**Product:** a robot that hangs from a single rail, patrols power cable tunnels, and puts out small fires

**Who and why**
- Cable tunnel operators want fewer walked patrols and an earlier response to hot joints, gas and fire.

**What it does**
- Takes visible and thermal pictures, measures gas, and carries speech both ways.
- The view turns all round without unwinding, reaches any side within 4 s, and tilts from 25° up to straight down.
- The head has 0.5 kg to spare for a further sensor.
- Carries 2 kg of dry powder, which no single fault may release.

**Track**
- Round stainless tube, 60.3 x 3 mm (EN 10220), under a ceiling uneven by ±5 mm. We supply joints, hangers and line ends.
- Bends of 3 m radius, grade changes of 4 m, slopes of 15°, often wet.

**Targets**
- 0.8 m/s on straight, level rail; stops within 0.5 m.
- Running into the line's end at full speed does no damage.
- Three hours of level patrol from an on-board 25.2 V supply, 350 W rated. Charges itself when parked, without bare contacts.
- Stays within 650 mm of the ceiling and 420 mm of width, with the view turned anywhere.
- 40 kg at most without track.
- An emergency stop within a walker's reach.

**Environment**
- Dripping water and condensation; temperature swings of 20 K.

**Business**
- 60 a year. Factory cost aim: €13,000 without track.
- We are a small machine builder with a machining and sheet-metal shop. Tooling for the whole project may cost €10,000, and two fitters do all the assembly.

## Design

**What the wet slope asks**

I budget 30 kg for the train, but my tally of parts comes nearer 35 kg, so I size everything for 35. A 15° slope then takes 35 x 9.81 x sin 15° = 89 N. With about 38 N of rolling drag, the wheels must pull 127 N at a friction of 0.15.

Weight alone can't do that. The robot's own 26 kg would grip with only about 48 N. Each bogie therefore squeezes the tube: two wheels run on its upper shoulders, and a roller presses from below with two springs of 150 N. That puts about 270 N on each tyre, and four driven tyres grip with 4 x 270 x 0.15 = 162 N. If only one wheel of each bogie were driven, 81 N would remain, so both are.

**Getting past the hangers**

The hangers stand on the tube's crown, so no wheel can run there. The wheels' inner faces lie 12 mm each side of the rail's plane, which leaves 9 mm beside a 6 mm hanger. The treads are coned to meet the tube 40° from its crown.

Inclined wheels would roll more cleanly, but they need slanted bearing bores and belts in slanted planes. Level axles let the shop bore each milled cheek square to its face. The price is some scrub, so the polyurethane tyres are wearing parts.

Four side rollers steer each bogie. Two steel hooks reach over the tube with 40 mm between them, too little for a 60.3 mm tube to drop through if a wheel fails.

**One train or one long body**

The powder needs room that a flat housing lacks: a 1 kg bottle is 122 mm across, and the lower housing is 93 mm high. A single body with bogies 685 mm apart would stand 342.5² / (2 x 3000) = 20 mm off the rail at its middle in a 3 m bend. The slot round the tube leaves only 9.3 mm a side.

I therefore split it. The robot hangs from two bogies 280 mm apart, and its slot needs 6.4 mm at the covers' ends. The bottles follow on a trailer with one bogie and a drawbar that ends in a ball, like a semi-trailer.

**Driving four wheels with two motors**

A motor for each wheel would add two gearmotors of 1.3 kg and two drivers, against both mass and cost. Instead, one 105 W gearmotor per driven bogie drives one wheel by a toothed belt. A shaft under the rail and a second belt drive the other.

The output of 2.5 N m on a 28 mm rolling radius gives 89 N, or about 85 N after the belts: 170 N for the train against 127 N needed. At 333 rpm it runs at 0.98 m/s. The 24-tooth pulleys load a belt with 2.5 / 0.0191 = 131 N, and with 262 N at the peak. The belt is allowed 268 N, so the drivers are set to hold the motor to twice its rated torque.

The motor's spring brake acts through the same belts. Motor plate and cross plate are dowelled to the cheeks, which keeps the cross shaft's bearings in line.

**Hanging upright from a round tube**

Only gravity rights the train. I allow half a degree for trim, one for the turned head, and one for entering a 3 m bend at 0.5 m/s. Acetal fenders pass the hangers with 8 mm to spare, 81 mm above the rail's centre, so they touch at 5.6°. At full speed the bend's share would be almost four times as large, so tags on the rail slow the robot first.

**A head that holds without a brake**

Both axes use the same drive: a NEMA 17 stepper, a 2:1 belt and a 50-tooth worm wheel. A third of the stepper's 0.2 N m, times 100 at 38 % efficiency, gives 2.5 N m. A 0.5 kg sensor on a pod's front, with its centre 120 mm from the tilt axis, asks 0.6 N m.

A planetary gearhead would waste less but needs a brake. The worm's lead angle of 3.8° holds by itself. Clutches slip at 6 N m if a lamp is knocked. A slip ring lets the pan turn endlessly, and the leads run on through a hollow spindle and a hollow tilt shaft.

**Keeping the bay dry**

The slot lets water in, so the base plate is a wet deck. It is 8 mm aluminium, thick enough for M3 threads in its edge. A rubber band forms the deck's rim, and each nose has two drains. Battery, computer and controller lie below in a gasketed bay. Drivers, radio, tag reader and gas module stand on the deck and are sealed or potted. An open gas module would take in the drips, so this one has membranes over its inlets and is rated IP65; they may slow its readings. The flame detector under the trailer's cowl is rated IP65 too.

The swivel housings rise 1.5 mm above the deck and carry lip seals. Cables pass through glands. The charging receiver is inductive and potted, on the right flank.

**Processes for sixty a year**

Most of the tooling money goes to the two large covers; the tyres need a small mould. One soft mould makes both covers, because each is the same moulding turned end for end and drilled differently. That requires a blank symmetrical front to rear, with draft.

Noses, cowl and hoods are printed in nylon, which needs no tool. Tray, cradle and keel are cut and bent sheet. Bogie and head pieces are mostly milled or turned; the worm's two bearing seats are bored in one set-up. Gearmotors, worm wheels, extinguishers, sensors and cameras are bought.

**Track and line ends**

A sliding splice allows 1 mm each way, where 20 K lengthens a 1.6 m tube by 0.55 mm. Hanger feet are levelled on ceiling studs by 7 mm up or down. At each end a 60 J hydraulic buffer takes 17 J of motion and 9 J of drive, level with the base plate and trailer plate.

**Stopping, and firing only on purpose**

A single stop button would be out of reach from the train's other side, so each flank has one. Each has two contacts, in series with the other button's: one drops the power relay, the other the drivers' safe-torque-off line and with it the brakes. The igniters need the computer to arm their plus and a separate processor to close their return. A key on the trailer shorts them during service.

**Assembly and service**

The fitters build bogies and head separately and join them to the robot on the bench; the trailer is built by itself. Robot and trailer slide onto an open rail end, and the hitch pin goes in from the side. The covers go on last and come off sideways on the rail. Battery and boards need the bench.

**Check against the brief**

- Slope: met by calculation with new tyres, 162 N against 127, if a wet rail gives the assumed friction of 0.15; to be tested. After the roller has followed 4 mm of wear the grip falls to about 125 N, so tyres are changed at 3 mm, where about 134 N remain. That is only 6 % above an estimated load: once the train is weighed and the wet grip measured, an earlier change or stronger springs must be settled.
- Speed: met, 0.98 m/s.
- Stopping: about 0.15 m on a wet level rail. Down a wet 15° slope it runs at half speed and needs about 0.1 m. To be tested.
- Bends: met, 6.4 of 9.3 mm.
- Grade changes and uneven ceiling: met. The studs end 12 mm above the covers; a 4 m crest takes 4.8, a raised hanger 5 and a roll of 2.5° about 3, together 0.8 too much. Where crest and raised hanger meet, 10 mm are sawn off the studs: the nuts sit 5 mm higher there and leave 14 mm of thread free.
- Envelope: met, 577 mm down at the lowest rail setting. The head sweeps 370 mm, and sway adds about 13 mm a side. A spare sensor 80 mm long and as wide as its pod would use up the rest.
- Mass: about 35 kg by estimate; to be weighed.
- Supply: two motors at 6 A and 34 W of bought electronics make 336 W, before lamps, controller and the head's steppers. Short peaks exceed 350 W, as the drivers let the two motors draw 8 A each, or 403 W: missed there, and not shown for the steady load. The loads left out have to be added up, and the drivers' supply limit lowered to fit.
- Endurance: 504 Wh at roughly 110 W gives over four hours; to be tested. Charging itself when parked is missed: the contactless receiver is on board, but the model has no transmitter beside the rail. One that suits the receiver has to be chosen, and its place and mounting worked out.
- View: met for turning, with half a turn in 3 s and a tilt from 30° up to 90° down. The trailer hides about 25° straight behind, and along the rail the housing hides what lies more than about 30° above level. Is the gap behind acceptable to the buyer, as each spot comes into view when the robot passes it, save those behind the trailer at the line's rear end?
- Spare sensor: met, with 0.6 of 2.5 N m. Four M4 holes round each lens take its bracket; they are blind, as through holes would let water into the pod.
- Powder: 2 kg is met. Single-fault safety and the emergency stop are to be tested; there is a button on each flank, for a walker on either side. Both sit about 300 mm below the ceiling, so their reach depends on the tunnel's height, which the buyer has to give. The firing circuit also needs a fault analysis.
- Pictures: provided, by a zoom camera in the right pod and a thermal one in the left.
- Gas and speech: provided, behind holes in the left cover.
- Line end: the buffer's energy suffices, 26 of 60 J, or 34 with both bogies driving at their peak of 170 N each; that nothing is damaged is to be tested.
- Temperature: met, 0.55 of 1 mm.
- Water: to be tested.
- Cost: not costed. The shared mould, two motors for four wheels, repeated bogies and head drives, and printed housings serve it. Nor is it known yet whether the moulds stay within €10,000 and two fitters manage 60 a year: moulds and parts have to be quoted, and the assembly hours added up.

The train can leave the rail only at an open end. I accept that for hooks that can't let go, but not a train falling on someone: each end that opens for loading must get a self-closing catch that lets the train on, and off only while a fitter holds it open. That need is missed. What the catch strikes on the train, how it clears wheels and rollers, and its strength against a train at full speed have to be worked out.

The model below doesn't have the catch, and can't be released without it.

design.py (build123d, millimetres) builds the pieces and their assembly, and ends with product, the parts list, where each made piece names the folder of its shop programs. Part 1 of 5:

FILE: design.py
"""Cable tunnel inspection robot on a tube rail: two driven bogies, a pan-tilt camera head and a towed powder extinguisher."""

import math
from contextlib import contextmanager

from build123d import *


# ---------------------------------------------------------------- sizes
# Heights count from the robot's underside, x and y from the pan axis. The front is at -y.
HEADROOM = 240  # the underside stands this far above the lowest point, the trailer's guard

# Track
RAIL_D, RAIL_WALL, RAIL_Z = 60.3, 3, 178  # EN 10220 tube
RAIL_JOINT, RAIL_GAP = -700, 2  # every joint slides: 20 K lengthen a 1.6 m tube by 0.55
RAIL_EDGE = 0.3  # the sawn ends are chamfered
RAIL_FRONT, RAIL_REAR = -1850, 900  # where the drawn part of the line ends
LONG_RAIL_L, SHORT_RAIL_L = RAIL_REAR - RAIL_JOINT - RAIL_GAP / 2, RAIL_JOINT - RAIL_FRONT - RAIL_GAP / 2
SLIDE_HOLE, SLIDE_SCREW_D, SLIDE_SCREW_L, SLIDE_SCREW_THREAD = 10, 8, 5, 11  # shoulder screws that leave the tube 1 mm each way
HANGER_Y, CEILING_Z, FOOT_Z = (-1750, -1000, 50, 800), 330, 300  # two hangers to a length of rail
HANGER_T, HANGER_W, HANGER_FOOT, HANGER_TOE = 6, 60, 160, 24
HANGER_H = FOOT_Z - RAIL_Z - RAIL_D / 2
ANCHOR_D, ANCHOR_L, ANCHOR_SLOT, ANCHOR_PITCH = 8, 50, 21, 120  # studs out of the ceiling, on which a foot is set 7 mm up or down
PLUG_D, PLUG_FLAT, PLUG_BORE, PLUG_L, PLUG_SCREW_Z = 53, 20, 30, 60, (15, 45)  # enters the tightest tube that EN ISO 1127 allows, 53.25
PLUG_TOP = math.sqrt(PLUG_D**2 - PLUG_FLAT**2) / 2
PLUG_LIFT = math.sqrt((RAIL_D - 2 * RAIL_WALL) ** 2 - PLUG_FLAT**2) / 2 - PLUG_TOP
STOP_D, STOP_T, STOP_PCD, STOP_ARM_T, STOP_ARM_L = 74, 8, 42, 10, 142
BUFFER_D, BUFFER_L, BUFFER_NOSE, BUFFER_STROKE, BUFFER_CAP, BUFFER_DROP = 20, 150, 20, 50, 12, 90  # in line with base plate and trailer plate
BUFFER_TIP = BUFFER_NOSE + BUFFER_STROKE + BUFFER_CAP
TAG_Y, TAG_ANGLE, TAG_L, TAG_W, TAG_T = (-1350, -150), 135, 50, 12, 1.2  # on the rail's lower shoulder, where no wheel runs

# Lower housing
BODY_W, BODY_H, SHELL = 275, 93, 2.5
TRAY_END, CORNER_Y, NOSE_Y = 207, 215, 250  # lengths
CHIN_Z, BAND_H, BAND_PROUD = 33, 10, 3
WINDOW_W, WINDOW_H, WINDOW_Z, WINDOW_T = 63, 34, 56, 3
WINDOW_SEAT_Y, SENSOR_SEAT_Y, SENSOR_PITCH = 245, 239, 78
TONGUE, NOSE_SCREW_X, NOSE_SCREW_Y = 8, 70, 228
TAPE_W, TAPE_T, TAPE_GAP = 6, 2, 1.4  # foam between tongue and tray, and between their rim and the band, squeezed 30 %
TRAY_H, RIM_GASKET_OUT = BODY_H - TAPE_GAP, 1.5
BREATHER_AT, BREATHER_D = (5, 185), 12  # airs and drains the bay
DRAIN_D, DUCT_D, DRAIN_X, DRAIN_Y, OUTLET_Y = 6.5, 12, 54, 231, 212  # the deck drains through both noses
TRAY_SCREW_Y, TRAY_SCREW_Z = (-180, -90, 0, 90, 180), 88
ACCESS_D = 10  # holes for a key: to two tray screws and to the brakes' releases
BUTTON_Y, LEFT_STOP_Y, BUTTON_Z, PANEL_HOLE = 20, -110, 32, 16.2  # 16 mm stop buttons and key switch

# Lobes
LOBE_W, LOBE_Z, LOBE_TOP, COVER_WALL = 262, BODY_H + BAND_H, 268, 3
SLOT_W, SLOT_Z = 79, 126
DRAFT = 0.5  # of the moulded cover
RIM_X, RIM_Y, FACET_Y = 66, 241, 216  # flat rim beside the slot, and where the facet meets the flank
LIP_H, LIP_PROUD, LIP_X = 11, 5, 105
LIP_POCKET = [(69, -237.2, 0.6), (104.5, -232.5, 28), (127, -219.5, 2), (127, -215, 1)]  # cores the lip out from above
BOGIE_ROOM_Y, BOGIE_ROOM_Z, FLOOR_Y, HEM_Z = 213, 262, 228, SLOT_Z + 20  # cut-out in the slot's walls and floor
SHUT_OFF = 3  # lean of the cut-out's edges, along which the mould's halves shut
SEAM, COVER_POST_X, COVER_POST_Y = 0.2, 35, 233.5  # the two covers meet under the rail
COVER_SCREW_Y, COVER_SCREW_Z = (20, 204), 112
SIDE_X, SIDE_T, SIDE_FOOT, SIDE_H, SIDE_L = LOBE_W / 2 - COVER_WALL - 0.2, 2, 18, 28, 422
SIDE_SCREW_X, SIDE_SCREW_Y = 116.5, (-150, -30, 30, 150)
CHARGER_X, CHARGER_BACK_X, CHARGER_Z = 159, 144, 45
CHARGER_Y = (-198, -42)
CHARGER_SCREWS = [(y, z) for y in (-185, -55) for z in (135, 245)]
WEEP_W, WEEP_H = 10, 4  # slots that drain the charger cover toward the tray
COIL_SIZE, COIL_Z, COIL_LEAD = (12, 116, 130), 192, (-72, 170)
SPEAKER_D, SPEAKER_AT, MIC_D, MIC_AT, VENT_AT = 40, (-115, 228), 9.7, (-62, 228), (0, 165)  # in the left cover's own axes

# Base plate and what it carries
PLATE_T = 8
PLATE_Z = BODY_H - PLATE_T
BOGIE_Y, SWIVEL = 140, 15
UNIT_PITCH, DRIVER_X, OUTER_UNIT_X, READER_PITCH, FOOT_T = 76, 61, 93, 60, 3
GLANDS, SMALL_GLANDS = [(-22, -30), (22, -30), (-22, 30), (22, 30), (0, -48), (-31, 213)], [(0, 30), (-10, 48), (10, 48)]
COMPUTER_AT, COMPUTER_PITCH, INTERCOM_AT, INTERCOM_PITCH = (88, -123), (46, 120), (112, 120), 110
BOARD_AT, BOARD_SIZE, BOARD_PITCH, BOARD_T, STANDOFF_H = (-83, -93), (90, 210), (80, 200), 1.6, 8
PLUGS = {"battery": (-26, -71), "charger": (-24, -98), "front drive": (22, -97), "rear drive": (0, -97), "stop": (38, -38), "left stop": (6, 17), "igniter": (37, -17), "computer": (10, -10), "pan motor": (38, 13),
         "pan home": (38, 27), "head": (36, 48), "front sensor": (28, 98), "intercom": (14, 98), "gas": (0, 98), "tag reader": (-14, 98), "rear sensor": (-28, 98)}  # on the controller board
BATTERY_SIZE, BATTERY_AT, BATTERY_Z = (100, 140, 74), (-73, 125), 5  # on the left: it trims the robot level against charger, computer and intercom
CRADLE_T, CRADLE_W, CRADLE_FLANGE, CRADLE_SIDE, CRADLE_PITCH = 1.5, 68, 17, 24, (54, 162)
PAD_SIZE, PAD_PITCH = (70, 30, 9), 90  # foam over the battery, squeezed by a third

# Hitch: a ball under a gooseneck that reaches out through the slot
DRAWBAR_S, BALL_D, BALL_W, HITCH_PIN_D, HITCH_GRIP, ROD_END_D, ROD_END_L, ROD_END_OUT = 20, 19, 22, 8, 40, 10, 48, 28
HITCH_Y, HITCH_Z, HITCH_SWING = 276, BODY_H + DRAWBAR_S / 2, 15
POST_W, POST_GAP, POST_EYE_R, POST_FOOT_Y, POST_ARM_Z, POST_FORK_Z = HITCH_GRIP - 0.5, BALL_W + 0.4, 12, (203, 225), (SLOT_Z + 1, SLOT_Z + 9), 121
POST_SCREWS = [(x, sum(POST_FOOT_Y) / 2) for x in (-10, 10)]

# Bogie: heights from the base plate's top, the motor toward +y
RAIL_UP = RAIL_Z - BODY_H
CONTACT, ROLL_R, TREAD_R = 40, 28, 40  # the hollow tread meets the tube 40 degrees from its crown
SQUASH = 0.3  # by which the tyres flatten on the rail
CONTACT_X = RAIL_D / 2 * math.sin(math.radians(CONTACT))
AXLE_Z = round(RAIL_UP + RAIL_D / 2 * math.cos(math.radians(CONTACT)) + ROLL_R - SQUASH, 1)
WHEEL_X, CONE_L, TYRE_W, TYRE_T, HUB_L, HUB_BOSS = 12, 14, 17, 4.5, 21, 24
AXLE_D, AXLE_HEAD_D, AXLE_HEAD_T, AXLE_THREAD, THREAD_L, RELIEF_W = 12, 17, 3, 10, 13, 2
SPACER_L, PULLEY_W, PULLEY_HUB_L = 4.5, 20, 8
PULLEY_L = PULLEY_HUB_L + PULLEY_W
WHEEL_BEARING = (12, 32, 10)  # 6201
BEARING_PAIR, BEARING_LIP, LIP_BORE = 2 * WHEEL_BEARING[2], 2.5, 27
CLIP_T, CLIP_GROOVE_D, CLIP_GROOVE_W = 1.2, 33.7, 1.3  # DIN 472, 32 x 1.2
AXLE_GRIP = HUB_L + 2 * SPACER_L + BEARING_PAIR  # from the head's face to the nut of an idler axle
KEY_W, KEY_L, KEY_SUNK, KEY_HUB = 4, 10, 2.5, 1.8  # DIN 6885
HUB_KEY_Z, PULLEY_KEY_Z = 10, AXLE_GRIP + 10
BED_W, BED_Z, BED_TOP, BED_HALF = 96, 2, 19, 26
LUG_GAP, LUG_X, LUG_W, LUG_TOP, LUG_SCREW_X = 36.2, 26, 14, 44, 22
BED_SCREW_Y, BED_DOWEL_Y, BED_SCREW_Z = 18, 7, 10.5
DOWEL_D, DOWEL_DEPTH = 5, 7  # the depth is the cheek's
DOWEL_PRESS = 0.02  # a hole that alone keeps its dowel in is reamed this much under
CHEEK_X, CHEEK_T, CHEEK_WEB, CHEEK_BOSS, CHEEK_NECK = 60, 26, 12, 44, 38
ARM_Y, ARM_ROOT_Y, ARM_KNEE_Z, ARM_Z, ARM_TOP = 48, 28, 46, 56, 80
GUIDE_D, GUIDE_W, GUIDE_Y = 24, 8, 35
GUIDE_X = (RAIL_D + GUIDE_D - SQUASH) / 2
HOOK_T, HOOK_GAP, HOOK_CLEAR, HOOK_TOP, HOOK_SCREW_X, HOOK_SCREW_Z = 4, 40, 5, 124, 54, (62, 74)
FENDER_Z, FENDER_T, FENDER_X, FENDER_FLARE, FENDER_SCREW_X, FENDER_SCREW_Y = 161, 5, WHEEL_X - 1, (70, 28), 50, 13
ROLLER_D, ROLLER_W, PIN_D, ROLLER_SCREW_X = 30, 22, 6, 14
ROLLER_Z = RAIL_UP - (RAIL_D + ROLLER_D - SQUASH) / 2
PIVOT_Y, PIVOT_Z, ROCKER_W, ROCKER_Z, ROCKER_TOP, ROCKER_NOSE = -24, 36, 34, 23, 50, 10
EAR_X, EAR_Z, EAR_SLOT, ROLLER_FOLLOW = 40, 44, (12, 6.5), 4  # the roller follows 4 mm of wear
SPRING_X, SPRING_SEAT_Z, SPRING_D, SPRING_WIRE, SPRING_FREE, SPRING_COILS = 30, 14, 18, 2.5, 41.5, 7  # 13 N/mm and 150 N each
SPRING_L, SPRING_GUIDE_L, SPRING_GUIDE_THREAD = EAR_Z - SPRING_SEAT_Z, ROCKER_TOP + ROLLER_FOLLOW - SPRING_SEAT_Z, 9.5  # ISO 7379, 6 x 40
MOTOR_D, MOTOR_L, MOTOR_Z, MOTOR_PCD, MOTOR_PILOT, MOTOR_SHAFT_D, MOTOR_SHAFT_L = 42, 168, 27, 35, 25, 10, 32
RELEASE_R = 12  # from the motor's axis up to the brake's release screw
DRIVE_PITCH, DRIVE_TEETH, DRIVE_BELT_W = 5, 24, 15  # HTD 5M
DRIVE_CENTRES, CROSS_CENTRES, LOWER_CENTRES = 120, 110, 90  # motor to wheel, cross shaft to wheel, cross shaft to motor: belts of 90 and 70 teeth
MOTOR_Y = math.sqrt(DRIVE_CENTRES**2 - (AXLE_Z - MOTOR_Z) ** 2)
MOTOR_PLATE_T, MOTOR_PLATE_Z = 5, (26, 74)
MOTOR_PLATE_SCREWS, MOTOR_PLATE_DOWELS = [(y, z) for y in (-10, 10) for z in MOTOR_PLATE_Z], [(0, z) for z in MOTOR_PLATE_Z]
MOTOR_KEY_W, MOTOR_KEY_L, MOTOR_KEY_PROUD = 3, 16, 1.2  # DIN 6885
BELT_X = WHEEL_X + AXLE_GRIP + PULLEY_HUB_L + PULLEY_W / 2
MOTOR_KEY_Z = BELT_X - CHEEK_X
BELT_LEAN = math.degrees(math.atan2(AXLE_Z - MOTOR_Z, -MOTOR_Y))
CROSS_LEAN = BELT_LEAN - math.degrees(math.acos((DRIVE_CENTRES**2 + CROSS_CENTRES**2 - LOWER_CENTRES**2) / (2 * DRIVE_CENTRES * CROSS_CENTRES)))
MOTOR_AT, AXLE_AT = Vector(MOTOR_Y, MOTOR_Z), Vector(0, AXLE_Z)
CROSS_AT = AXLE_AT - Vector(CROSS_CENTRES, 0).rotate(Axis.Z, CROSS_LEAN)
DRIVE_PULLEYS, CROSS_PULLEYS = [CROSS_AT, MOTOR_AT, AXLE_AT], [CROSS_AT, AXLE_AT]
CROSS_D, CROSS_BEARING, CROSS_FLANGE_D, CROSS_FLANGE_T, CROSS_PLAY = 12, (10, 22, 6), 25, 1.5, 0.2  # F6900
CROSS_SHOULDER = CHEEK_X - CROSS_FLANGE_T - CROSS_PLAY
IDLER_D, IDLER_BORE, IDLER_THROW, IDLER_H, IDLER_NUT_HOLE = 32, 17, 3, 30, 8.7  # a roller on an eccentric tensions each belt from its back
IDLER_ALONG, IDLER_OUT = 64, 13.7  # from the cross shaft toward the wheel, and aside: in mid throw it takes up two teeth of belt
BELT_GUARD_R, BELT_GUARD_H, BELT_GUARD_WALL, BELT_GUARD_FOOT, BELT_GUARD_EDGE = 24.5, 41, 2, 3.5, 12
GUARD_POSTS, GUARD_BULGE = [(29, -5), (82, -8)], (IDLER_ALONG - IDLER_THROW, IDLER_OUT)  # measured like the roller; the bulge is centred on the eccentric's screw
IDLER_AT, IDLER_SCREW, *CROSS_GUARD_SCREWS = [CROSS_AT + Vector(p).rotate(Axis.Z, CROSS_LEAN) for p in ((IDLER_ALONG, IDLER_OUT), GUARD_BULGE, *GUARD_POSTS)]
BELT_GUARD_SCREWS = [*CROSS_GUARD_SCREWS, MOTOR_AT + Vector(35, 0).rotate(Axis.Z, BELT_LEAN)]
ODOMETER_DROP, ODOMETER_PITCH = 33, 28
HOUSING_D, HOUSING_FLANGE, HOUSING_FLANGE_T, HOUSING_PCD = 40, 64, 5, 52
HOUSING_TOP, SWIVEL_BEARING_Z, SWIVEL_SEAL = 1.5, -5.5, (AXLE_HEAD_D, 30, 5)
SWIVEL_SPACER = 20  # with the bearings 30 apart, the upper one takes 5 times the tyres' force: 0.85 kN at the drive's peak, 1.6 kN in a skid, of its static 3.1
HOUSING_RING_D, HOUSING_RING_Z, HOUSING_RING_W, RING_CORD = 37.5, -4, 2, 1.5  # O-ring in the plate's bore, squeezed 17 %
SWIVEL_NUT_Z = SWIVEL_BEARING_Z - BEARING_PAIR - SWIVEL_SPACER
HOUSING_FOOT = SWIVEL_NUT_Z - 3.5
SWIVEL_GRIP = BED_TOP - SWIVEL_NUT_Z

# Worm drive of pan and tilt: z is the output axis, the worm lies along y
MODULE, WHEEL_TEETH, WORM_D, BACKLASH = 0.8, 50, 12, 0.1
LEAD_ANGLE = math.degrees(math.asin(MODULE / WORM_D))
WORM_LEAD = math.pi * MODULE / math.cos(math.radians(LEAD_ANGLE))
WHEEL_D = WHEEL_TEETH * WORM_LEAD / math.pi
WORM_X = (WHEEL_D + WORM_D) / 2
WHEEL_FACE, WHEEL_HUB_D, WHEEL_HUB_END, SHAFT_D, SHOULDER_D = 8, 30, 19, 20, 23
THROAT_SHIFT, THROAT_TIP = 1.2, 0.5  # by which flanks and tips stand further out at the wheel's faces than in its throat
WORM_L, WORM_NECK_D, WORM_SPAN, WORM_BEARING = 16, 8.5, 16, (6, 19, 6)  # 626: when a clutch slips it takes 345 N of thrust, 0.36 of its static rating
WORM_SEAT_D = WORM_BEARING[1] - 0.01  # M7 at the pulley's end; the far bearing slides in H7
MAGNET_R, MAGNET_D, MAGNET_L = 15.5, 3, 6
CARRIER_FOOT, CARRIER_FLOOR, CARRIER_TOP = -27, -13, 14.5
CARRIER_X, CARRIER_LUG_X, CARRIER_CLEAR_R = (22, 41), (14, 38.5), 22
WORM_SPRING, WORM_SPRING_ROOM = (10.2, 18.8, 0.35, 0.7), 0.5  # disc spring for ball bearings: bore, outside, thickness, free height
WORM_SPRING_SEAT = WORM_BEARING[1] + 0.5
RETAINER_Y, RETAINER_T = -WORM_SPAN - WORM_BEARING[2] - WORM_SPRING_ROOM, 3
RETAINER_SIZE, RETAINER_SCREWS = (24, 30), [(7, 10.5), (-7, -10.5)]
NEAR_LUG_Y, STEPPER_PLATE_Y, STEPPER_PLATE_T = 23.5, 40, 3  # the stepper's pulley stays 4 from the wheel's teeth, its shaft 1.7
CARRIER_SCREWS, PLATE_SCREW_X, PLATE_SCREW_Z = [(36.5, -7), (36.5, 7)], (26.5, 35.5), -20
CARRIER_DOWEL_D, CARRIER_DOWELS = 3, [(38, -13), (38, 13)]  # they fix the centre distance
HOME_BOARD, HOME_SCREWS = (12.5, 38.5, -5, 23.75), [(17.5, 19.75), (34.5, 19.75)]
STEPPER_S, STEPPER_L, STEPPER_PITCH, STEPPER_PILOT, STEPPER_SHAFT_D, STEPPER_SHAFT_L = 42.3, 25, 31, 22, 5, 20  # NEMA 17
HEAD_PITCH, STEPPER_TEETH, WORM_TEETH, HEAD_BELT_TEETH, HEAD_BELT_W, HEAD_CENTRES = 2, 16, 32, 50, 6, 25.5  # GT2
STEPPER_X = WORM_X - HEAD_CENTRES
HEAD_PULLEY_Y, HEAD_PULLEY_L, HEAD_HUB_L, SHAFT_FLAT = STEPPER_PLATE_Y - 0.5, 14, 5, 0.5

# Pan base and column
FLANGE_AF, FLANGE_D, FLANGE_Z, FLANGE_PITCH = 104, 132, -7, 78
GASKET_T, GASKET_GAP = 2, 1.6  # four washers in the gasket set the gap: squeezed 20 %
COLLAR_D, COLLAR_Z, NECK_D, NECK_Z = 76, -15, 70, -16
PAN_BEARING, PAN_SEAL, PAN_SPIGOT_D, PAN_LAND_D = (30, 47, 9), (35, 47, 5), 56, 42  # 6906
PAN_SEAT_D = PAN_BEARING[1] - 0.02  # N7
DECK_SIZE, DECK_T, LOWER_BEARING_Z = 100, 10, -9.5
DECK_Z = SHELL + DECK_T
PAN_WHEEL_Z = DECK_Z - CARRIER_FOOT
SPINDLE_FLANGE_D, SPINDLE_FLANGE_T, SPINDLE_PCD, SPINDLE_BORE, SPINDLE_TOP = 50, 5, 42, 12.5, 58
SPINDLE_END_D, SPINDLE_FLATS, SPINDLE_SCREW_Z = 18, 17.5, SPINDLE_TOP - 2.5
SLIP_RING_D, SLIP_RING_L = SPINDLE_BORE - 0.1, 26
CLUTCH_SPRING, CLUTCH_SHIM = (20.4, 40, 1.5, 2.1), (20, 28, 1)  # DIN 2093 B at its fitted height (2.65 when free); DIN 988
CLUTCH_Z = PAN_WHEEL_Z - WHEEL_HUB_END - CLUTCH_SHIM[2] - CLUTCH_SPRING[3]
CLUTCH_PLATE_Z, CLUTCH_PLATE_T, CLUTCH_NUT_D, CLUTCH_NUT_T = PAN_WHEEL_Z + WHEEL_FACE / 2, 2, 38, MAGNET_L
CLUTCH_NUT_Z = CLUTCH_PLATE_Z + CLUTCH_PLATE_T
SPINDLE_THREAD = (CLUTCH_NUT_Z - 0.5, CLUTCH_NUT_Z + CLUTCH_NUT_T)
SPINDLE_CLIP_Z, SPINDLE_CLIP_D = SPINDLE_THREAD[1] + 0.3, 17  # DIN 471, 18 x 1.2
NECK_WEB, NECK_PCD, NECK_SUNK, NECK_DOWEL_SUNK = 5, 60, 7, 4
FORK_T, FORK_X, FORK_Z, FORK_W, FORK_SCREWS = 1.5, -31, SPINDLE_TOP + 6, 22, [(-42, -5.5), (-42, 5.5)]
STATOR_SCREWS = [(-9, 0), (9, 0)]
TILT_Z, LOOK_DOWN = -122, 360 / WHEEL_TEETH
COLUMN_W, COLUMN_TOP, COLUMN_BELOW, COLUMN_R, COLUMN_TOP_R, EDGE_R = 66, 74.5, 46, 30, 10, 3
COLUMN_DEPTH, COLUMN_WALL, CABLE_WAY_DEPTH = 96, 6, 13
NECK_CLEAR = 0.3  # between the column's cover and the neck
COLUMN_ROOM = [(8, -38), (44, -25), (44, 52), (27, 69)]  # rear half of the hollow
COLUMN_SCREWS = [(s * x, y) for s in (-1, 1) for x, y in ((39, 65.5), (27, -36.5))]
HEAD_PLUG_D, HEAD_PLUG_L, CABLE_CLIP_AXIS = 6.5, 24, 5.5  # a plug's half passes down the spindle and between neck and stepper
POWER_PLUG_X, CAMERA_PLUG_X, HEAD_PLUG_Y, HEAD_PLUG_Z = 3, 17, CABLE_CLIP_AXIS - COLUMN_ROOM[1][0], -100  # clipped to the column's front wall, just inside the cover
TILT_BEARING, TILT_SEAL, TILT_BOSS_D = (20, 32, 7), (20, 30, 5), 42  # 6804
TILT_SEAT_D = TILT_BEARING[1] - 0.02  # N7
TILT_END_D, TILT_STEP, TILT_HALF, TILT_BORE, TILT_PORT_D, TILT_PORT_Z, TILT_PLAY = 18, 34.5, 51, 10, 9.5, 12.3, 0.3
TILT_FLANGE_D, TILT_FLANGE_T, TILT_RING_D, TILT_RING_Z = 38, 2, 18, (-13, -1)  # the flange carries the home magnet; a tolerance ring lies in the groove
TILT_ENDS, TILT_HOME = (-32, 92), -29  # degrees below level: the stops, and the home switch next to the upper one
TILT_PIN_D, TILT_PIN_L, TILT_PIN_R, TILT_PIN_X, ARC_W, ARC_DEPTH = 4, 16, 19, 30.5, 4.6, 3  # a pin in each pod runs in an arc groove of the column

# Pods and lamps
POD_X, POD_W, POD_H, POD_R, LENS_D = 75, 78, 92, 5, 47
POD_L, POD_WALL, CAP_T, CAP_SPIGOT, TIE_PITCH = 160, 4, 6, 4, (60, 74)
CAP_LEDGE, CAP_GAP = 1.2, 1.5  # the cap's ledge seats on the tube, inside the gasket: squeezed 25 %
POD_TUBE_L = POD_L - 2 * (CAP_T + CAP_GAP)
SPARE_PITCH, SPARE_DEPTH = (60, 40), 6  # blind M4 holes round each lens, for a further sensor's bracket
POD_HUB_D, POD_HUB_T, POD_PILOT_D, POD_HUB_PCD = 46, 10, 26, 36
BEZEL_BORE, BEZEL_FLANGE, GLASS_D, GLASS_T = 37, 51, 41, 2
SLED_T, SLED_W, SLED_L, SLED_FOOT, SLED_PITCH, SLED_SCREW_DROP = 2, 44, 60, 17, 28, 35
CAMERA_W, CAMERA_H, CAMERA_L, CAMERA_SCREW_Y, CAMERA_PITCH = 42, 48, 58, 46, 24
LAMP_X, LAMP_D, LAMP_EYE = 141, 52, 18
LAMP_L, LAMP_BODY_D, LAMP_SHOULDER, LAMP_NOSE, LAMP_THREAD, LAMP_LENS_D = 60, 48, 36, 46, 44, 22
FIN_Z, FIN_GAP, FIN_ROOT = (6, 13, 20, 27), 3, 38
LED_BOARD_D, LED_PITCH, LAMP_PITCH, LAMP_LEAD_Y = 38, 27, 24, -13
THERMAL_PAD_T = 0.2
LED_BOARD_Z = LAMP_NOSE + THERMAL_PAD_T
BRACKET_T, BRACKET_W, BRACKET_L, BRACKET_SCREW_Y, BRACKET_PITCH, POD_GLAND_Y = 3, 40, 28, -2, 22, 32

# Fire trailer: y from its bogie
TRAILER_Y, TRAILER_END, TRAILER_T = 545, 124, PLATE_T
DRAWBAR_Y, DRAWBAR_END, DRAWBAR_SCREW_Y = HITCH_Y + ROD_END_OUT - TRAILER_Y, -50, (-100, -60)
TRAILER_TOP = BODY_H
TRAILER_Z = TRAILER_TOP - TRAILER_T
HOOD_W, HOOD_L, HOOD_PITCH, SOCKET_AT, ODOMETER_GLAND = 216, 144, (176, 126), (-22, -98), (84, -30)
BOX_SIZE, BOX_Y, BOX_H, BOX_WALL, BOX_R, BOX_EAR, BOX_EAR_T = (90, 74), -78, 36, 3, 8, 12, 7  # junction box
BOX_Z, BOX_SCREWS = TRAILER_Z - BOX_H, [(s * (BOX_SIZE[0] / 2 + 7.5), BOX_Y) for s in (-1, 1)]
PORT_D, PORT_PLUG_END, PORT_PITCH, PORT_Y, PORT_Z, REAR_PORT_X = 8, 32, 22, -101, BOX_Z + 14, (-29, 29)  # M8 sockets: three in the floor, two in the rear wall
ARMING_KEY_AT, TERMINALS_AT, TERMINALS_PITCH, TERMINALS_Z = (27, -76), (-13, -76), 47, BOX_Z + 9
POLES, POLE_PITCH = 10, 3.5  # for the trailer cable's eight cores, and each igniter's plus behind the arming key
POLE_X = [(k - (POLES - 1) / 2) * POLE_PITCH for k in range(POLES)]
TAIL_W, TAIL_T, TAIL_Y, TAIL_FLANGE, TAIL_FOOT_Z, TAIL_OPENING, TAIL_SCREWS = 96, 2.5, 121, 20, 36, (54, 24), [(-38, 108), (38, 108)]
VESSEL_X, VESSEL_D, VESSEL_TOP, VESSEL_H, NOZZLE_D, NOZZLE_Z = 70, 122, 30, 132, 46, -216
VESSEL_Y = 10
COWL_W, COWL_TAPER, COWL_TOP, COWL_CHIN_Z, COWL_Z, COWL_BEVEL = 226, 4, -102, -163, -191, 8
COWL_FRONT, COWL_SHOULDER, COWL_REAR, COWL_SCREW_Z = -117, -40, 72, -112  # lengths
KEEL_W, KEEL_T, KEEL_FLANGE, KEEL_PITCH, KEEL_SCREW_OUT = 52, 3, 28, 28, 19
KEEL_CLIP_Y, KEEL_CLIP_Z = COWL_FRONT + CABLE_CLIP_AXIS, -60
DETECTOR_Y, GUARD_D, GUARD_W, GUARD_Y, GUARD_Z, GUARD_R, GUARD_TOP = 45, 8, 176, 56, -236, 20, -173
GUARD_PAD = 8

# Screws: pitch, clearance hole, cap head, countersunk head
PITCH = {3: 0.5, 4: 0.7, 5: 0.8, 6: 1, 8: 1.25, 10: 1.5}
CLEARANCE = {3: 3.4, 4: 4.5, 5: 5.5, 6: 6.6, 8: 9}
CAP_HEAD = {3: 5.5, 4: 7, 5: 8.5, 6: 10}
SUNK_HEAD, LEAD_IN = 2.24, 0.5
DOWEL_SLOT_ROOM, DOWEL_SLOT_PLAY = 1, 0.02  # of two dowels one stands in a slot: its room along and across
M8_WASHER = (8.4, 16, 1.6)
SEALS = {3: (3.2, 7, 0.5), 4: (4.3, 9, 0.8), 6: (6.7, 11, 1)}  # under screw heads: bore, outside, thickness

UP, DOWN, RIGHT, LEFT, REAR, FRONT = (0, 0, 1), (0, 0, -1), (1, 0, 0), (-1, 0, 0), (0, 1, 0), (0, -1, 0)
SIDES, CUT = (-1, 1), Mode.SUBTRACT
BELOW = (Align.CENTER, Align.CENTER, Align.MAX)


# ---------------------------------------------------------------- features
def spot(x, y, z, way=UP, across=None):
    """A place whose z axis points along way."""
    return Plane((x, y, z), x_dir=across, z_dir=way).location


def grid(pitch, x=0, y=0):
    return [(x + i * pitch[0] / 2, y + k * pitch[1] / 2) for i in SIDES for k in SIDES]


def circle_of(pcd, angles=(45, 135, 225, 315)):
    return [(pcd / 2 * math.cos(math.radians(a)), pcd / 2 * math.sin(math.radians(a))) for a in angles]


def on(z, points, way=UP):
    return Locations(*[spot(x, y, z, way) for x, y in points])


def mirrored(half):
    """An outline from its half at +x."""
    return [*half, *[(-x, *rest) for x, *rest in reversed(half)]]


def all_round(quarter):
    """An outline from its quarter at +x and -y."""
    return mirrored(quarter + [(x, -y, *rest) for x, y, *rest in reversed(quarter)])


def drum(d, z0, z1, mode=Mode.ADD):
    with Locations((0, 0, (z0 + z1) / 2)):
        Cylinder(d / 2, abs(z1 - z0), mode=mode)


def block(x0, x1, y0, y1, z0, z1, mode=Mode.ADD):
    with Locations(((x0 + x1) / 2, (y0 + y1) / 2, (z0 + z1) / 2)):
        Box(abs(x1 - x0), abs(y1 - y0), abs(z1 - z0), mode=mode)


def hole(d, depth):
    drum(d, -depth, 0, CUT)


def tapped(d, depth):
    """A blind thread, drilled three pitches deeper."""
    hole(d, depth)
    hole(d - PITCH[d], depth + 3 * PITCH[d])


def seat(d, depth):
    """A bore with its lead-in."""
    hole(d, depth)
    Cone(d / 2, d / 2 + LEAD_IN, LEAD_IN, align=BELOW, mode=CUT)


def countersunk(d, depth):
    hole(CLEARANCE[d], depth)
    Cone(d / 2, SUNK_HEAD * d / 2, (SUNK_HEAD - 1) * d / 2, align=BELOW, mode=CUT)


def lead_in(part, *rings, size=LEAD_IN):
    """Chamfers the circles (diameter, z) round the z axis."""
    circles = part.edges().filter_by(GeomType.CIRCLE)
    chamfer([e for e in circles for d, z in rings if abs(2 * e.radius - d) + (e.arc_center - Vector(0, 0, z)).length < 1e-4], size)


def key_slot(d, z, sunk=KEY_SUNK, length=KEY_L, width=KEY_W):
    """The slot for a key in the -x side of a shaft."""
    with BuildSketch(Plane((sunk - d / 2, 0, z), x_dir=UP, z_dir=LEFT)) as slot:
        SlotOverall(length, width)
    return slot.sketch


def keyway(d, z0, z1, width=KEY_W, depth=KEY_HUB):
    block(-d / 2 - depth, 0, -width / 2, width / 2, z0, z1, CUT)


def dowel_pair(d, depth, first, second):
    """A reamed hole for the first dowel, and for the second a slot that points at it: it clocks the piece whatever their distance."""
    with Locations(first):
        hole(d, depth)
    with BuildSketch(Plane(second.position, x_dir=second.position - first.position, z_dir=Plane(second).z_dir)) as slot:
        SlotOverall(d + DOWEL_SLOT_ROOM, d + DOWEL_SLOT_PLAY)
    extrude(slot.sketch, -depth, mode=CUT)


def rounded(points, radius):
    """A polygon with round corners; a third number gives a corner a radius of its own."""
    with BuildSketch() as outline:
        Polygon(*[p[:2] for p in points], align=None)
        for x, y, r in [(*p, radius)[:3] for p in points]:
            if r:
                fillet(outline.vertices().sort_by_distance((x, y, 0))[0], r)
    face = outline.face()
    return face if face.normal_at().Z > 0 else -face


def folded(line, t, radius=None):
    """The section of a bent sheet whose metal lies left of the line; the inside radius is one thickness unless given."""
    points, r = [Vector(p) for p in line], radius or t
    ways = [(b - a).normalized() for a, b in zip(points, points[1:])]
    near, far = [], []
    for p, a, b in zip(points, [ways[0], *ways], [*ways, ways[-1]]):
        q, turn = p + Vector(-(a + b).Y, (a + b).X) * t / (1 + a.dot(b)), a.cross(b).Z
        radii = (0, 0) if abs(turn) < 1e-6 else (r + t, r) if turn > 0 else (r, r + t)
        near.append((p.X, p.Y, radii[0]))
        far.append((q.X, q.Y, radii[1]))
    return rounded(near + far[::-1], 0)


def ring(bore, outside, length, edge=0):
    with BuildPart() as part:
        drum(outside, 0, length)
        drum(bore, 0, length, CUT)
        if edge:
            lead_in(part, (outside, 0), (outside, length), (bore, 0), (bore, length), size=edge)
    return part.part


# ---------------------------------------------------------------- track
def rail_tube(length, front_holes):
    """Along z from its front end; the hangers stand on its +y side."""
    with BuildPart() as rail:
        drum(RAIL_D, 0, length)
        drum(RAIL_D - 2 * RAIL_WALL, 0, length, CUT)
        lead_in(rail, *[(d, z) for d in (RAIL_D, RAIL_D - 2 * RAIL_WALL) for z in (0, length)], size=RAIL_EDGE)
        with Locations(*[spot(0, RAIL_D / 2, z, REAR) for z in PLUG_SCREW_Z]):
            hole(front_holes, 2 * RAIL_WALL)
        with Locations(*[spot(0, RAIL_D / 2, length - z, REAR) for z in PLUG_SCREW_Z]):
            hole(CLEARANCE[6], 2 * RAIL_WALL)
    return rail.part


def make_long_rail():
    """Its front end slides on the splice."""
    return rail_tube(LONG_RAIL_L, SLIDE_HOLE)


def make_short_rail():
    return rail_tube(SHORT_RAIL_L, CLEARANCE[6])


def rail_plug(z0, screws):
    """Screws in the rail's crown draw both edges of its flat against the bore, which centres it whatever the tube's size; the tube's weld bead lies over the flat."""
    drum(PLUG_D, z0, PLUG_L)
    drum(PLUG_BORE, z0, PLUG_L, CUT)
    with Locations(*[spot(0, PLUG_TOP, z, REAR) for z in screws]):
        hole(6, PLUG_D / 2)


def make_splice():
    """Lines up two lengths of rail from inside: it is screwed fast in one, and slides in the other."""
    with BuildPart() as splice:
        rail_plug(-PLUG_L, [s * (z + RAIL_GAP / 2) for s in SIDES for z in PLUG_SCREW_Z])
        lead_in(splice, *[(PLUG_D, s * PLUG_L) for s in SIDES], size=1)
        block(-PLUG_D, PLUG_D, PLUG_TOP, PLUG_D, -PLUG_L, PLUG_L, CUT)
    return splice.part


def make_hanger():
    """Stands on the rail's crown."""
    with BuildPart() as hanger:
        block(-HANGER_T / 2, HANGER_T / 2, -HANGER_W / 2, HANGER_W / 2, 0, HANGER_H)
    return hanger.part


def make_hanger_foot():
    """Is levelled between nuts on two ceiling studs, one each side of the load; its slots take up the drilling error."""
    with BuildPart() as foot:
        with BuildSketch():
            add(rounded(all_round([(2 * HANGER_T, -HANGER_W / 2), (HANGER_FOOT / 2, -HANGER_TOE / 2)]), 6))
            with GridLocations(ANCHOR_PITCH, 0, 2, 1):
                SlotOverall(ANCHOR_SLOT, CLEARANCE[ANCHOR_D], mode=CUT)
        extrude(amount=HANGER_T)
    return foot.part


def make_end_stop():
    with BuildPart() as stop:
        drum(STOP_D, -STOP_T, 0)
        rail_plug(0, PLUG_SCREW_Z)
        lead_in(stop, (PLUG_D, PLUG_L), (STOP_D, -STOP_T), size=1)
        block(-PLUG_D, PLUG_D, PLUG_TOP, PLUG_D, 0, PLUG_L, CUT)
        with on(-STOP_T, circle_of(STOP_PCD), DOWN):
            tapped(6, 12)
    return stop.part


def make_stop_arm():
    """Hangs from the end stop and carries the buffer; its foot stands in the obstacle sensors' beam."""
    with BuildPart() as arm:
        with BuildSketch():
            add(rounded(mirrored([(STOP_D / 2, -STOP_ARM_L), (STOP_D / 2, 0, 0)]), 8))
            Circle(STOP_D / 2)
        extrude(amount=-STOP_ARM_T)
        for d, points in ((CLEARANCE[6], circle_of(STOP_PCD)), (BUFFER_D, [(0, -BUFFER_DROP)])):
            with on(0, points):
                hole(d, STOP_ARM_T)
    return arm.part


# ---------------------------------------------------------------- bogie
def make_bed():
    with BuildPart() as bed:
        extrude(Plane.XY.offset(BED_Z) * rounded(mirrored([(BED_W / 2, PIVOT_Y - LUG_W / 2), (BED_W / 2, BED_HALF)]), 2), BED_TOP - BED_Z)
        for s in SIDES:
            block(s * LUG_GAP / 2, s * LUG_X, PIVOT_Y - LUG_W / 2, PIVOT_Y + LUG_W / 2, BED_TOP, LUG_TOP)
        with Locations(spot(LUG_X, PIVOT_Y, PIVOT_Z, RIGHT)):
            hole(PIN_D, 2 * LUG_X)
        with on(LUG_TOP, [(LUG_SCREW_X, PIVOT_Y)]):
            hole(3, LUG_TOP - PIVOT_Z)
        with on(BED_TOP, [(0, 0)]):
            hole(AXLE_HEAD_D + 1, AXLE_HEAD_T)
            hole(AXLE_D, BED_TOP)
        keyway(AXLE_D, BED_Z, BED_TOP)
        with on(BED_TOP, [(s * SPRING_X, 0) for s in SIDES]):
            hole(SPRING_D + 1, BED_TOP - SPRING_SEAT_Z)
            hole(5, BED_TOP)
        with Locations(*[spot(s * BED_W / 2, k * BED_SCREW_Y, BED_SCREW_Z, (s, 0, 0)) for s in SIDES for k in SIDES]):
            tapped(6, 13)
        with Locations(*[spot(s * BED_W / 2, k * BED_DOWEL_Y, BED_SCREW_Z, (s, 0, 0)) for s in SIDES for k in SIDES]):
            hole(DOWEL_D, 6)
    return bed.part


def make_cheek():
    """Lies on its outer face: x runs along the rail, y up, z toward the rail."""
    boss_foot = AXLE_Z - math.sqrt(CHEEK_BOSS**2 - CHEEK_NECK**2) / 2
    with BuildPart() as cheek:
        with BuildSketch() as outline:
            add(rounded(mirrored([(BED_HALF, BED_Z), (BED_HALF, ARM_KNEE_Z, 5.5), (ARM_Y, ARM_Z, 1), (ARM_Y, ARM_TOP, 1), (CHEEK_NECK / 2, ARM_TOP, 5.5), (CHEEK_NECK / 2, AXLE_Z, 0)]), 3))
            with Locations((0, AXLE_Z)):
                Circle(CHEEK_BOSS / 2)
            add(rounded(mirrored([(CHEEK_BOSS / 2, AXLE_Z, 0), (CHEEK_BOSS / 2, FENDER_Z)]), 3))
            fillet(outline.vertices().filter_by_position(Axis.Y, boss_foot - 0.1, boss_foot + 0.1), 8)
        extrude(amount=CHEEK_T)
        with BuildSketch(Plane.XY.offset(CHEEK_WEB)):  # relief between the arms and under the boss
            with Locations((0, ARM_Y)):
                Rectangle(2 * ARM_ROOT_Y, 2 * ARM_Y)
            with Locations((0, AXLE_Z - CHEEK_BOSS / 2)):
                Rectangle(2 * ARM_ROOT_Y, CHEEK_BOSS)
            with Locations((0, AXLE_Z)):
                Circle(CHEEK_BOSS / 2, mode=CUT)
        extrude(amount=CHEEK_T, mode=CUT)
        with on(CHEEK_T, [(0, AXLE_Z)]):
            seat(WHEEL_BEARING[1], CHEEK_T - BEARING_LIP)
            hole(LIP_BORE, CHEEK_T)
        with on(BEARING_LIP + BEARING_PAIR, [(0, AXLE_Z)]):
            drum(CLIP_GROOVE_D, 0, CLIP_GROOVE_W, CUT)
        with on(0, [(s * BED_SCREW_Y, BED_SCREW_Z) for s in SIDES], DOWN):
            hole(CAP_HEAD[6] + 1, 6.5)
            hole(CLEARANCE[6], CHEEK_WEB)
        dowel_pair(DOWEL_D, DOWEL_DEPTH, *[spot(s * BED_DOWEL_Y, BED_SCREW_Z, CHEEK_WEB) for s in SIDES])
        with on(CHEEK_WEB, MOTOR_PLATE_SCREWS):
            hole(5, CHEEK_WEB)
        with on(CHEEK_WEB, MOTOR_PLATE_DOWELS):
            hole(DOWEL_D - DOWEL_PRESS, CHEEK_WEB)
        with on(CHEEK_WEB, [(s * ODOMETER_PITCH / 2, AXLE_Z - ODOMETER_DROP) for s in SIDES]):
            hole(3, CHEEK_WEB)
        with Locations(*[spot(s * GUIDE_Y, ARM_TOP, CHEEK_X - GUIDE_X, REAR) for s in SIDES]):
            tapped(6, 12)
        with Locations(*[spot(s * FENDER_SCREW_Y, FENDER_Z, CHEEK_X - FENDER_SCREW_X, REAR) for s in SIDES]):
            tapped(4, 8)
        with Locations(*[spot(s * ARM_Y, z, CHEEK_X - HOOK_SCREW_X, (s, 0, 0)) for s in SIDES for z in HOOK_SCREW_Z]):
            tapped(4, 9)
    return cheek.part


def wheel_rim():
    """The cone under the tyre: (radius, z)."""
    slope = math.tan(math.radians(CONTACT))
    small = ROLL_R - (CONTACT_X - WHEEL_X) * slope - TYRE_T
    return [(small, 0), (small + CONE_L * slope, CONE_L), (small + CONE_L * slope, TYRE_W)]


def make_wheel_hub():
    with BuildPart() as hub:
        revolve(Plane.XZ * rounded([(0, 0), *wheel_rim(), (0, TYRE_W)], 0), Axis.Z)
        drum(HUB_BOSS, TYRE_W, HUB_L)
        drum(AXLE_D, 0, HUB_L, CUT)
        drum(AXLE_HEAD_D + 1, 0, AXLE_HEAD_T, CUT)
        lead_in(hub, (AXLE_D, AXLE_HEAD_T), (HUB_BOSS, HUB_L))
        keyway(AXLE_D, 0, HUB_L)
    return hub.part


def make_tyre():
    contact = Vector(ROLL_R, CONTACT_X - WHEEL_X)
    centre = contact + Vector(TREAD_R, 0).rotate(Axis.Z, -CONTACT)
    small, large = [(centre.X - math.sqrt(TREAD_R**2 - (z - centre.Y) ** 2), z) for z in (0, CONE_L)]
    with BuildPart() as tyre:
        with BuildSketch(Plane.XZ):
            with BuildLine():
                ThreePointArc(small, contact, large)
                Polyline(large, (large[0], TYRE_W), *wheel_rim()[::-1], small)
            make_face()
        revolve(axis=Axis.Z)
    return tyre.part


def headed_shaft(grip, keys):
    """A keyed shaft that a fine lock nut draws tight, grip from the face of its head."""
    with BuildPart() as shaft:
        drum(AXLE_HEAD_D, 0, AXLE_HEAD_T)
        drum(AXLE_D, 0, grip - RELIEF_W)
        drum(AXLE_THREAD - 1.6, 0, grip + THREAD_L)
        drum(AXLE_THREAD, grip, grip + THREAD_L)
        lead_in(shaft, (AXLE_D, grip - RELIEF_W), (AXLE_THREAD, grip + THREAD_L), (AXLE_HEAD_D, 0))
        for z in keys:
            extrude(key_slot(AXLE_D, z), KEY_W, mode=CUT)
    return shaft.part


def make_long_axle():
    return headed_shaft(AXLE_GRIP + PULLEY_L, (HUB_KEY_Z, PULLEY_KEY_Z))


def make_short_axle():
    return headed_shaft(AXLE_GRIP, (HUB_KEY_Z,))


def make_swivel_pin():
    return headed_shaft(SWIVEL_GRIP, (HUB_KEY_Z,))


def make_spacer():
    return ring(AXLE_D + 0.1, AXLE_HEAD_D, SPACER_L, 0.3)


def make_swivel_sleeve():
    """The swivel's seal runs on it."""
    return ring(AXLE_D + 0.1, AXLE_HEAD_D, BED_Z - SWIVEL_BEARING_Z, 0.3)


def make_inner_spacer():
    """Between the inner rings of a swivel's bearings."""
    return ring(AXLE_D + 0.1, AXLE_HEAD_D, SWIVEL_SPACER, 0.3)


def make_outer_spacer():
    """Between their outer rings."""
    return ring(LIP_BORE, WHEEL_BEARING[1] - 0.1, SWIVEL_SPACER, 0.3)

def make_swivel_housing():
    """The plate rests on its flange; its top, with the seal, stands proud of the wet deck."""
    with BuildPart() as housing:
        drum(HOUSING_D - 0.05, HOUSING_FOOT, HOUSING_TOP)
        drum(HOUSING_D, HOUSING_RING_Z - HOUSING_RING_W / 2, HOUSING_RING_Z + HOUSING_RING_W / 2, CUT)
        drum(HOUSING_RING_D, -PLATE_T, 0)
        drum(HOUSING_FLANGE, -PLATE_T - HOUSING_FLANGE_T, -PLATE_T)
        drum(LIP_BORE, HOUSING_FOOT, HOUSING_TOP, CUT)
        drum(SWIVEL_SEAL[1], HOUSING_TOP - SWIVEL_SEAL[2], HOUSING_TOP, CUT)
        drum(WHEEL_BEARING[1], HOUSING_FOOT, SWIVEL_BEARING_Z, CUT)
        drum(CLIP_GROOVE_D, SWIVEL_NUT_Z - CLIP_GROOVE_W, SWIVEL_NUT_Z, CUT)
        lead_in(housing, (HOUSING_D - 0.05, HOUSING_TOP), (SWIVEL_SEAL[1], HOUSING_TOP), (WHEEL_BEARING[1], HOUSING_FOOT))
        with on(-PLATE_T, circle_of(HOUSING_PCD)):
            hole(CLEARANCE[4], HOUSING_FLANGE_T)
    return housing.part


def make_rocker():
    """A spring under each ear presses it, and so the roller, up against the rail."""
    back, nose = (ROCKER_W / 2, PIVOT_Y - LUG_W / 2), ROCKER_NOSE
    with BuildPart() as rocker:
        extrude(Plane.XY.offset(ROCKER_Z) * rounded(mirrored([back, (ROCKER_W / 2, nose, 0)]), 1), EAR_Z - ROCKER_Z)
        extrude(Plane.XY.offset(EAR_Z) * rounded(mirrored([back, (ROCKER_W / 2, -nose, 4.5), (EAR_X, -nose, 4), (EAR_X, nose, 4)]), 1), ROCKER_TOP - EAR_Z)
        with BuildSketch(Plane.XY.offset(ROCKER_Z)):
            RectangleRounded(ROLLER_W + 0.2, ROLLER_D + 5, 4.5)
            with GridLocations(2 * SPRING_X, 0, 2, 1):
                SlotOverall(*EAR_SLOT, rotation=90)
        extrude(amount=ROCKER_TOP, mode=CUT)
        with Locations(spot(ROCKER_W / 2, PIVOT_Y, PIVOT_Z, RIGHT)):
            hole(PIN_D + 2, ROCKER_W)
        with Locations(spot(ROCKER_W / 2, 0, ROLLER_Z, RIGHT)):
            hole(PIN_D, ROCKER_W)
        with Locations(spot(ROLLER_SCREW_X, nose, ROLLER_Z, REAR)):
            hole(3, nose)
    return rocker.part


def make_roller_spring():
    return ring(SPRING_D - 2 * SPRING_WIRE, SPRING_D, SPRING_L)


def make_hook():
    inner = HOOK_SCREW_X - 7
    with BuildPart() as hook:
        with BuildSketch():
            add(rounded([(inner, ARM_Z - 1), (CHEEK_X - 0.5, ARM_Z - 1), (CHEEK_X - 0.5, RAIL_UP + 8, 10), (HOOK_GAP / 2 + 14, HOOK_TOP, 10), (HOOK_GAP / 2, HOOK_TOP), (HOOK_GAP / 2, RAIL_UP, 0), (inner, ARM_TOP - 8, 5)], 3))
            with Locations((0, RAIL_UP)):
                Circle(RAIL_D / 2 + HOOK_CLEAR, mode=CUT)
            with Locations(*[(HOOK_SCREW_X, z) for z in HOOK_SCREW_Z]):
                Circle(CLEARANCE[4] / 2, mode=CUT)
        extrude(amount=HOOK_T)
    return hook.part


def make_fender():
    """x runs along the rail. If the train swings, a hanger meets its flare and rights the bogie before the wheel gets there."""
    length, width = FENDER_FLARE
    with BuildPart() as fender:
        with BuildSketch():
            add(rounded(mirrored([(HANGER_W / 2 + 2, FENDER_X, 40), (length, width), (length, width + 7), (CHEEK_BOSS / 2, CHEEK_X - 1)]), 2))
            add(rounded(mirrored([(5, WHEEL_X + 2.3), (27, WHEEL_X + 12), (27, WHEEL_X + TYRE_W + 2)]), 1.5), mode=CUT)  # the tyre's crown stands in it
            with Locations(*[(s * FENDER_SCREW_Y, FENDER_SCREW_X) for s in SIDES]):
                Circle(CLEARANCE[4] / 2, mode=CUT)
        extrude(amount=FENDER_T)
    return fender.part


def belt_runs(wheels):
    """Anticlockwise round wheels (centre, radius), of which a roller on the belt's back has a negative radius: (start, end, the wheel reached, the turn round it)."""
    pairs = list(zip(wheels, wheels[1:] + wheels[:1]))
    ways = [math.atan2((b - a).Y, (b - a).X) + math.asin((r - s) / (b - a).length) for (a, r), (b, s) in pairs]
    for ((a, r), (b, s)), way, then in zip(pairs, ways, ways[1:] + ways[:1]):
        out, sense = Vector(math.sin(way), -math.cos(way)), math.copysign(1, s)
        yield a + out * r, b + out * s, (b, s), sense * (sense * math.degrees(then - way) % 360)


def belt_area(wheels):
    """What a line round the wheels encloses."""
    with BuildSketch() as area:
        with BuildLine():
            for start, end, (centre, _), turn in belt_runs(wheels):
                Line(start, end)
                ThreePointArc(*[centre + (end - centre).rotate(Axis.Z, share * turn) for share in (0, 0.5, 1)])
        make_face()
    return area.sketch


def guard_area(centres):
    return belt_area([(Vector(centre), BELT_GUARD_R) for centre in centres])


def drive_plate(pulleys, guard_screws):
    """Carries one bearing of the cross shaft and closes the back of a guard. It is dowelled to its cheek, as that is to the bed, so both bearings lie in line."""
    (y, low), (_, high) = MOTOR_PLATE_SCREWS[:2]
    with BuildPart() as plate:
        with BuildSketch():
            add(guard_area([*pulleys, IDLER_SCREW]))
            add(rounded([(CROSS_AT.X, low - 10, 0), (9 - y, low - 10), (9 - y, high + 10), (y, high + 10, 0)], 6))
            with Locations(AXLE_AT):
                Circle(BELT_GUARD_R - 3, mode=CUT)
                with Locations((0, BELT_GUARD_R - 12)):
                    Rectangle(4 * BELT_GUARD_R, 2 * BELT_GUARD_R, mode=CUT)
        extrude(amount=MOTOR_PLATE_T)
        dowel_pair(DOWEL_D, MOTOR_PLATE_T, *[spot(*p, MOTOR_PLATE_T) for p in MOTOR_PLATE_DOWELS])
        for d, points in ((CROSS_BEARING[1], [CROSS_AT]), (CLEARANCE[5], MOTOR_PLATE_SCREWS), (IDLER_NUT_HOLE, [IDLER_SCREW]), (3, guard_screws)):
            with Locations(*points):
                drum(d, 0, MOTOR_PLATE_T, CUT)
    return plate.part


def make_motor_plate():
    with BuildPart() as plate:
        add(drive_plate(DRIVE_PULLEYS, BELT_GUARD_SCREWS))
        with on(MOTOR_PLATE_T, [(MOTOR_Y, MOTOR_Z)]):
            hole(MOTOR_PILOT + 0.3, MOTOR_PLATE_T)
            with on(0, circle_of(MOTOR_PCD)):
                hole(CLEARANCE[4], MOTOR_PLATE_T)
    return plate.part


def make_cross_plate():
    return drive_plate(CROSS_PULLEYS, CROSS_GUARD_SCREWS)


def make_cross_shaft():
    """Takes the drive under the rail to the second wheel, so that the bogie pulls straight."""
    end = CHEEK_X + MOTOR_SHAFT_L
    with BuildPart() as shaft:
        drum(MOTOR_SHAFT_D, -end, end)
        drum(CROSS_D, -CROSS_SHOULDER, CROSS_SHOULDER)
        lead_in(shaft, *[(MOTOR_SHAFT_D, s * end) for s in SIDES])
        for s in SIDES:
            extrude(key_slot(MOTOR_SHAFT_D, s * (CHEEK_X + MOTOR_KEY_Z), MOTOR_KEY_W - MOTOR_KEY_PROUD, MOTOR_KEY_L, MOTOR_KEY_W), MOTOR_KEY_W, mode=CUT)
    return shaft.part


def belt_guard(centres, posts):
    """Keeps fingers out of a belt; its posts stand between the belt's runs."""
    with BuildPart() as guard:
        extrude(guard_area(centres), BELT_GUARD_H, dir=UP)
        fillet(guard.edges().group_by(Axis.Z)[-1], BELT_GUARD_EDGE)
        offset(amount=-BELT_GUARD_WALL, openings=guard.faces().sort_by(Axis.Z)[0])
        with Locations(*posts):
            drum(11, 0, BELT_GUARD_H)
            drum(7, BELT_GUARD_FOOT, BELT_GUARD_H, CUT)
            drum(CLEARANCE[3], 0, BELT_GUARD_FOOT, CUT)
    return guard.part


def make_belt_guard():
    return belt_guard([*DRIVE_PULLEYS, IDLER_SCREW], BELT_GUARD_SCREWS)


def turned_over(points):
    return [(x, -y) for x, y in points]


def make_cross_guard():
    """x runs from the cross shaft to the wheel."""
    return belt_guard(turned_over([(0, 0), GUARD_BULGE, (CROSS_CENTRES, 0)]), turned_over(GUARD_POSTS))


# ---------------------------------------------------------------- body
def body_plan(inset=0):
    """The lower housing seen from below: straight flanks and bowed ends."""
    bow = ((BODY_W / 2) ** 2 + (NOSE_Y - CORNER_Y) ** 2) / (2 * (NOSE_Y - CORNER_Y))
    with BuildSketch() as plan:
        Rectangle(BODY_W - 2 * inset, 2 * (NOSE_Y + 10))
        for s in SIDES:
            with BuildSketch(mode=Mode.INTERSECT):
                with Locations((0, s * (NOSE_Y - bow))):
                    Circle(bow - inset)
                with Locations((0, -s * NOSE_Y / 2)):
                    Rectangle(2 * BODY_W, 2 * NOSE_Y)
        fillet(plan.vertices(), 6 - inset)
    return plan.sketch


def tray_section(inset=0, top=BODY_H):
    r = max(2 * SHELL - inset, 1)
    return Plane.XZ * rounded(mirrored([(BODY_W / 2 - inset, inset, r), (BODY_W / 2 - inset, top)]), 0)


COVER_POSTS = [(COVER_POST_X, s * COVER_POST_Y) for s in SIDES]
BOARD_POSTS = [*grid(BOARD_PITCH), (0, 0), (BOARD_PITCH[0] / 2, 0)]
PLATE_M3 = [*[(BOARD_AT[0] + x, BOARD_AT[1] - y) for x, y in BOARD_POSTS], *mirrored(COVER_POSTS)]
PLATE_M4 = [*[(s * SIDE_SCREW_X, y) for s in SIDES for y in SIDE_SCREW_Y], *grid((2 * DRIVER_X, UNIT_PITCH)), *grid((2 * OUTER_UNIT_X, UNIT_PITCH)),
            *[(s * READER_PITCH / 2, 0) for s in SIDES], *grid(COMPUTER_PITCH, *COMPUTER_AT), *grid(CRADLE_PITCH, *BATTERY_AT),
            *[(INTERCOM_AT[0], INTERCOM_AT[1] + s * INTERCOM_PITCH / 2) for s in SIDES], *[(x, y + s * BOGIE_Y) for s in SIDES for x, y in circle_of(HOUSING_PCD)]]


def make_base_plate():
    half = BODY_W / 2 - SHELL
    with BuildPart() as plate:
        extrude(body_plan(SHELL + 0.05), -PLATE_T)
        with on(0, grid((2 * half, 2 * TRAY_END - TONGUE))):  # notches for the foam tape
            Box(2 * TAPE_GAP, TAPE_W, PLATE_T, align=BELOW, mode=CUT)
        with on(-PLATE_T, [(0, s * BOGIE_Y) for s in SIDES], DOWN):
            seat(HOUSING_D, PLATE_T)
        for d, points in ((3, PLATE_M3), (4, PLATE_M4), (8, SMALL_GLANDS), (12, GLANDS), (CLEARANCE[6], POST_SCREWS),
                          (CLEARANCE[4], grid((2 * NOSE_SCREW_X, 2 * NOSE_SCREW_Y))), (DRAIN_D, grid((2 * DRAIN_X, 2 * DRAIN_Y)))):
            with on(0, points):
                hole(d, PLATE_T)
        with Locations(*[spot(s * half, y, TRAY_SCREW_Z - BODY_H, (s, 0, 0)) for s in SIDES for y in TRAY_SCREW_Y]):
            tapped(3, 8)
    return plate.part


def make_tray():
    half = BODY_W / 2
    with BuildPart() as tray:
        extrude(Plane.XZ * folded([(-half, TRAY_H), (-half, 0), (half, 0), (half, TRAY_H)], SHELL), TRAY_END, both=True)
        for d, points in ((PAN_SPIGOT_D + 0.5, [(0, 0)]), (CLEARANCE[6], grid((FLANGE_PITCH, FLANGE_PITCH))), (BREATHER_D + 0.2, [BREATHER_AT])):
            with on(SHELL, points):
                hole(d, SHELL)
        with Locations(*[spot(s * half, y, TRAY_SCREW_Z, (s, 0, 0)) for s in SIDES for y in TRAY_SCREW_Y]):
            hole(CLEARANCE[3], SHELL)
        with Locations(*[spot(s * half, y, BUTTON_Z, (s, 0, 0)) for s, y in ((-1, BUTTON_Y), (1, BUTTON_Y), (-1, LEFT_STOP_Y))]):
            hole(PANEL_HOLE, SHELL)
    return tray.part


def nose_form(inset):
    """The bowed end above its sloping chin."""
    slope = CHIN_Z / (NOSE_Y - CORNER_Y)
    knee = -CORNER_Y + inset * math.tan(math.atan(slope) / 2)
    with BuildPart() as form:
        extrude(body_plan(inset), TRAY_H)
        extrude(tray_section(inset), 2 * NOSE_Y, both=True, mode=Mode.INTERSECT)
        extrude(Plane.YZ * rounded([(-TRAY_END, inset), (knee, inset), (knee - BODY_H / slope, inset + BODY_H), (-TRAY_END, inset + BODY_H)], 0), BODY_W, both=True, mode=Mode.INTERSECT)
    return form.part


def ducts(d):
    """From two drain holes of the base plate down to the underside, clear of the sensor."""
    with BuildPart() as pair:
        for s in SIDES:
            top, foot = Vector(s * DRAIN_X, -DRAIN_Y, PLATE_Z - TAPE_GAP), Vector(s * DRAIN_X, -OUTLET_Y, 0)
            with BuildSketch(Plane(top)):
                Circle(d / 2)
            extrude(amount=(foot - top).length, dir=(foot - top).normalized())
    return pair.part
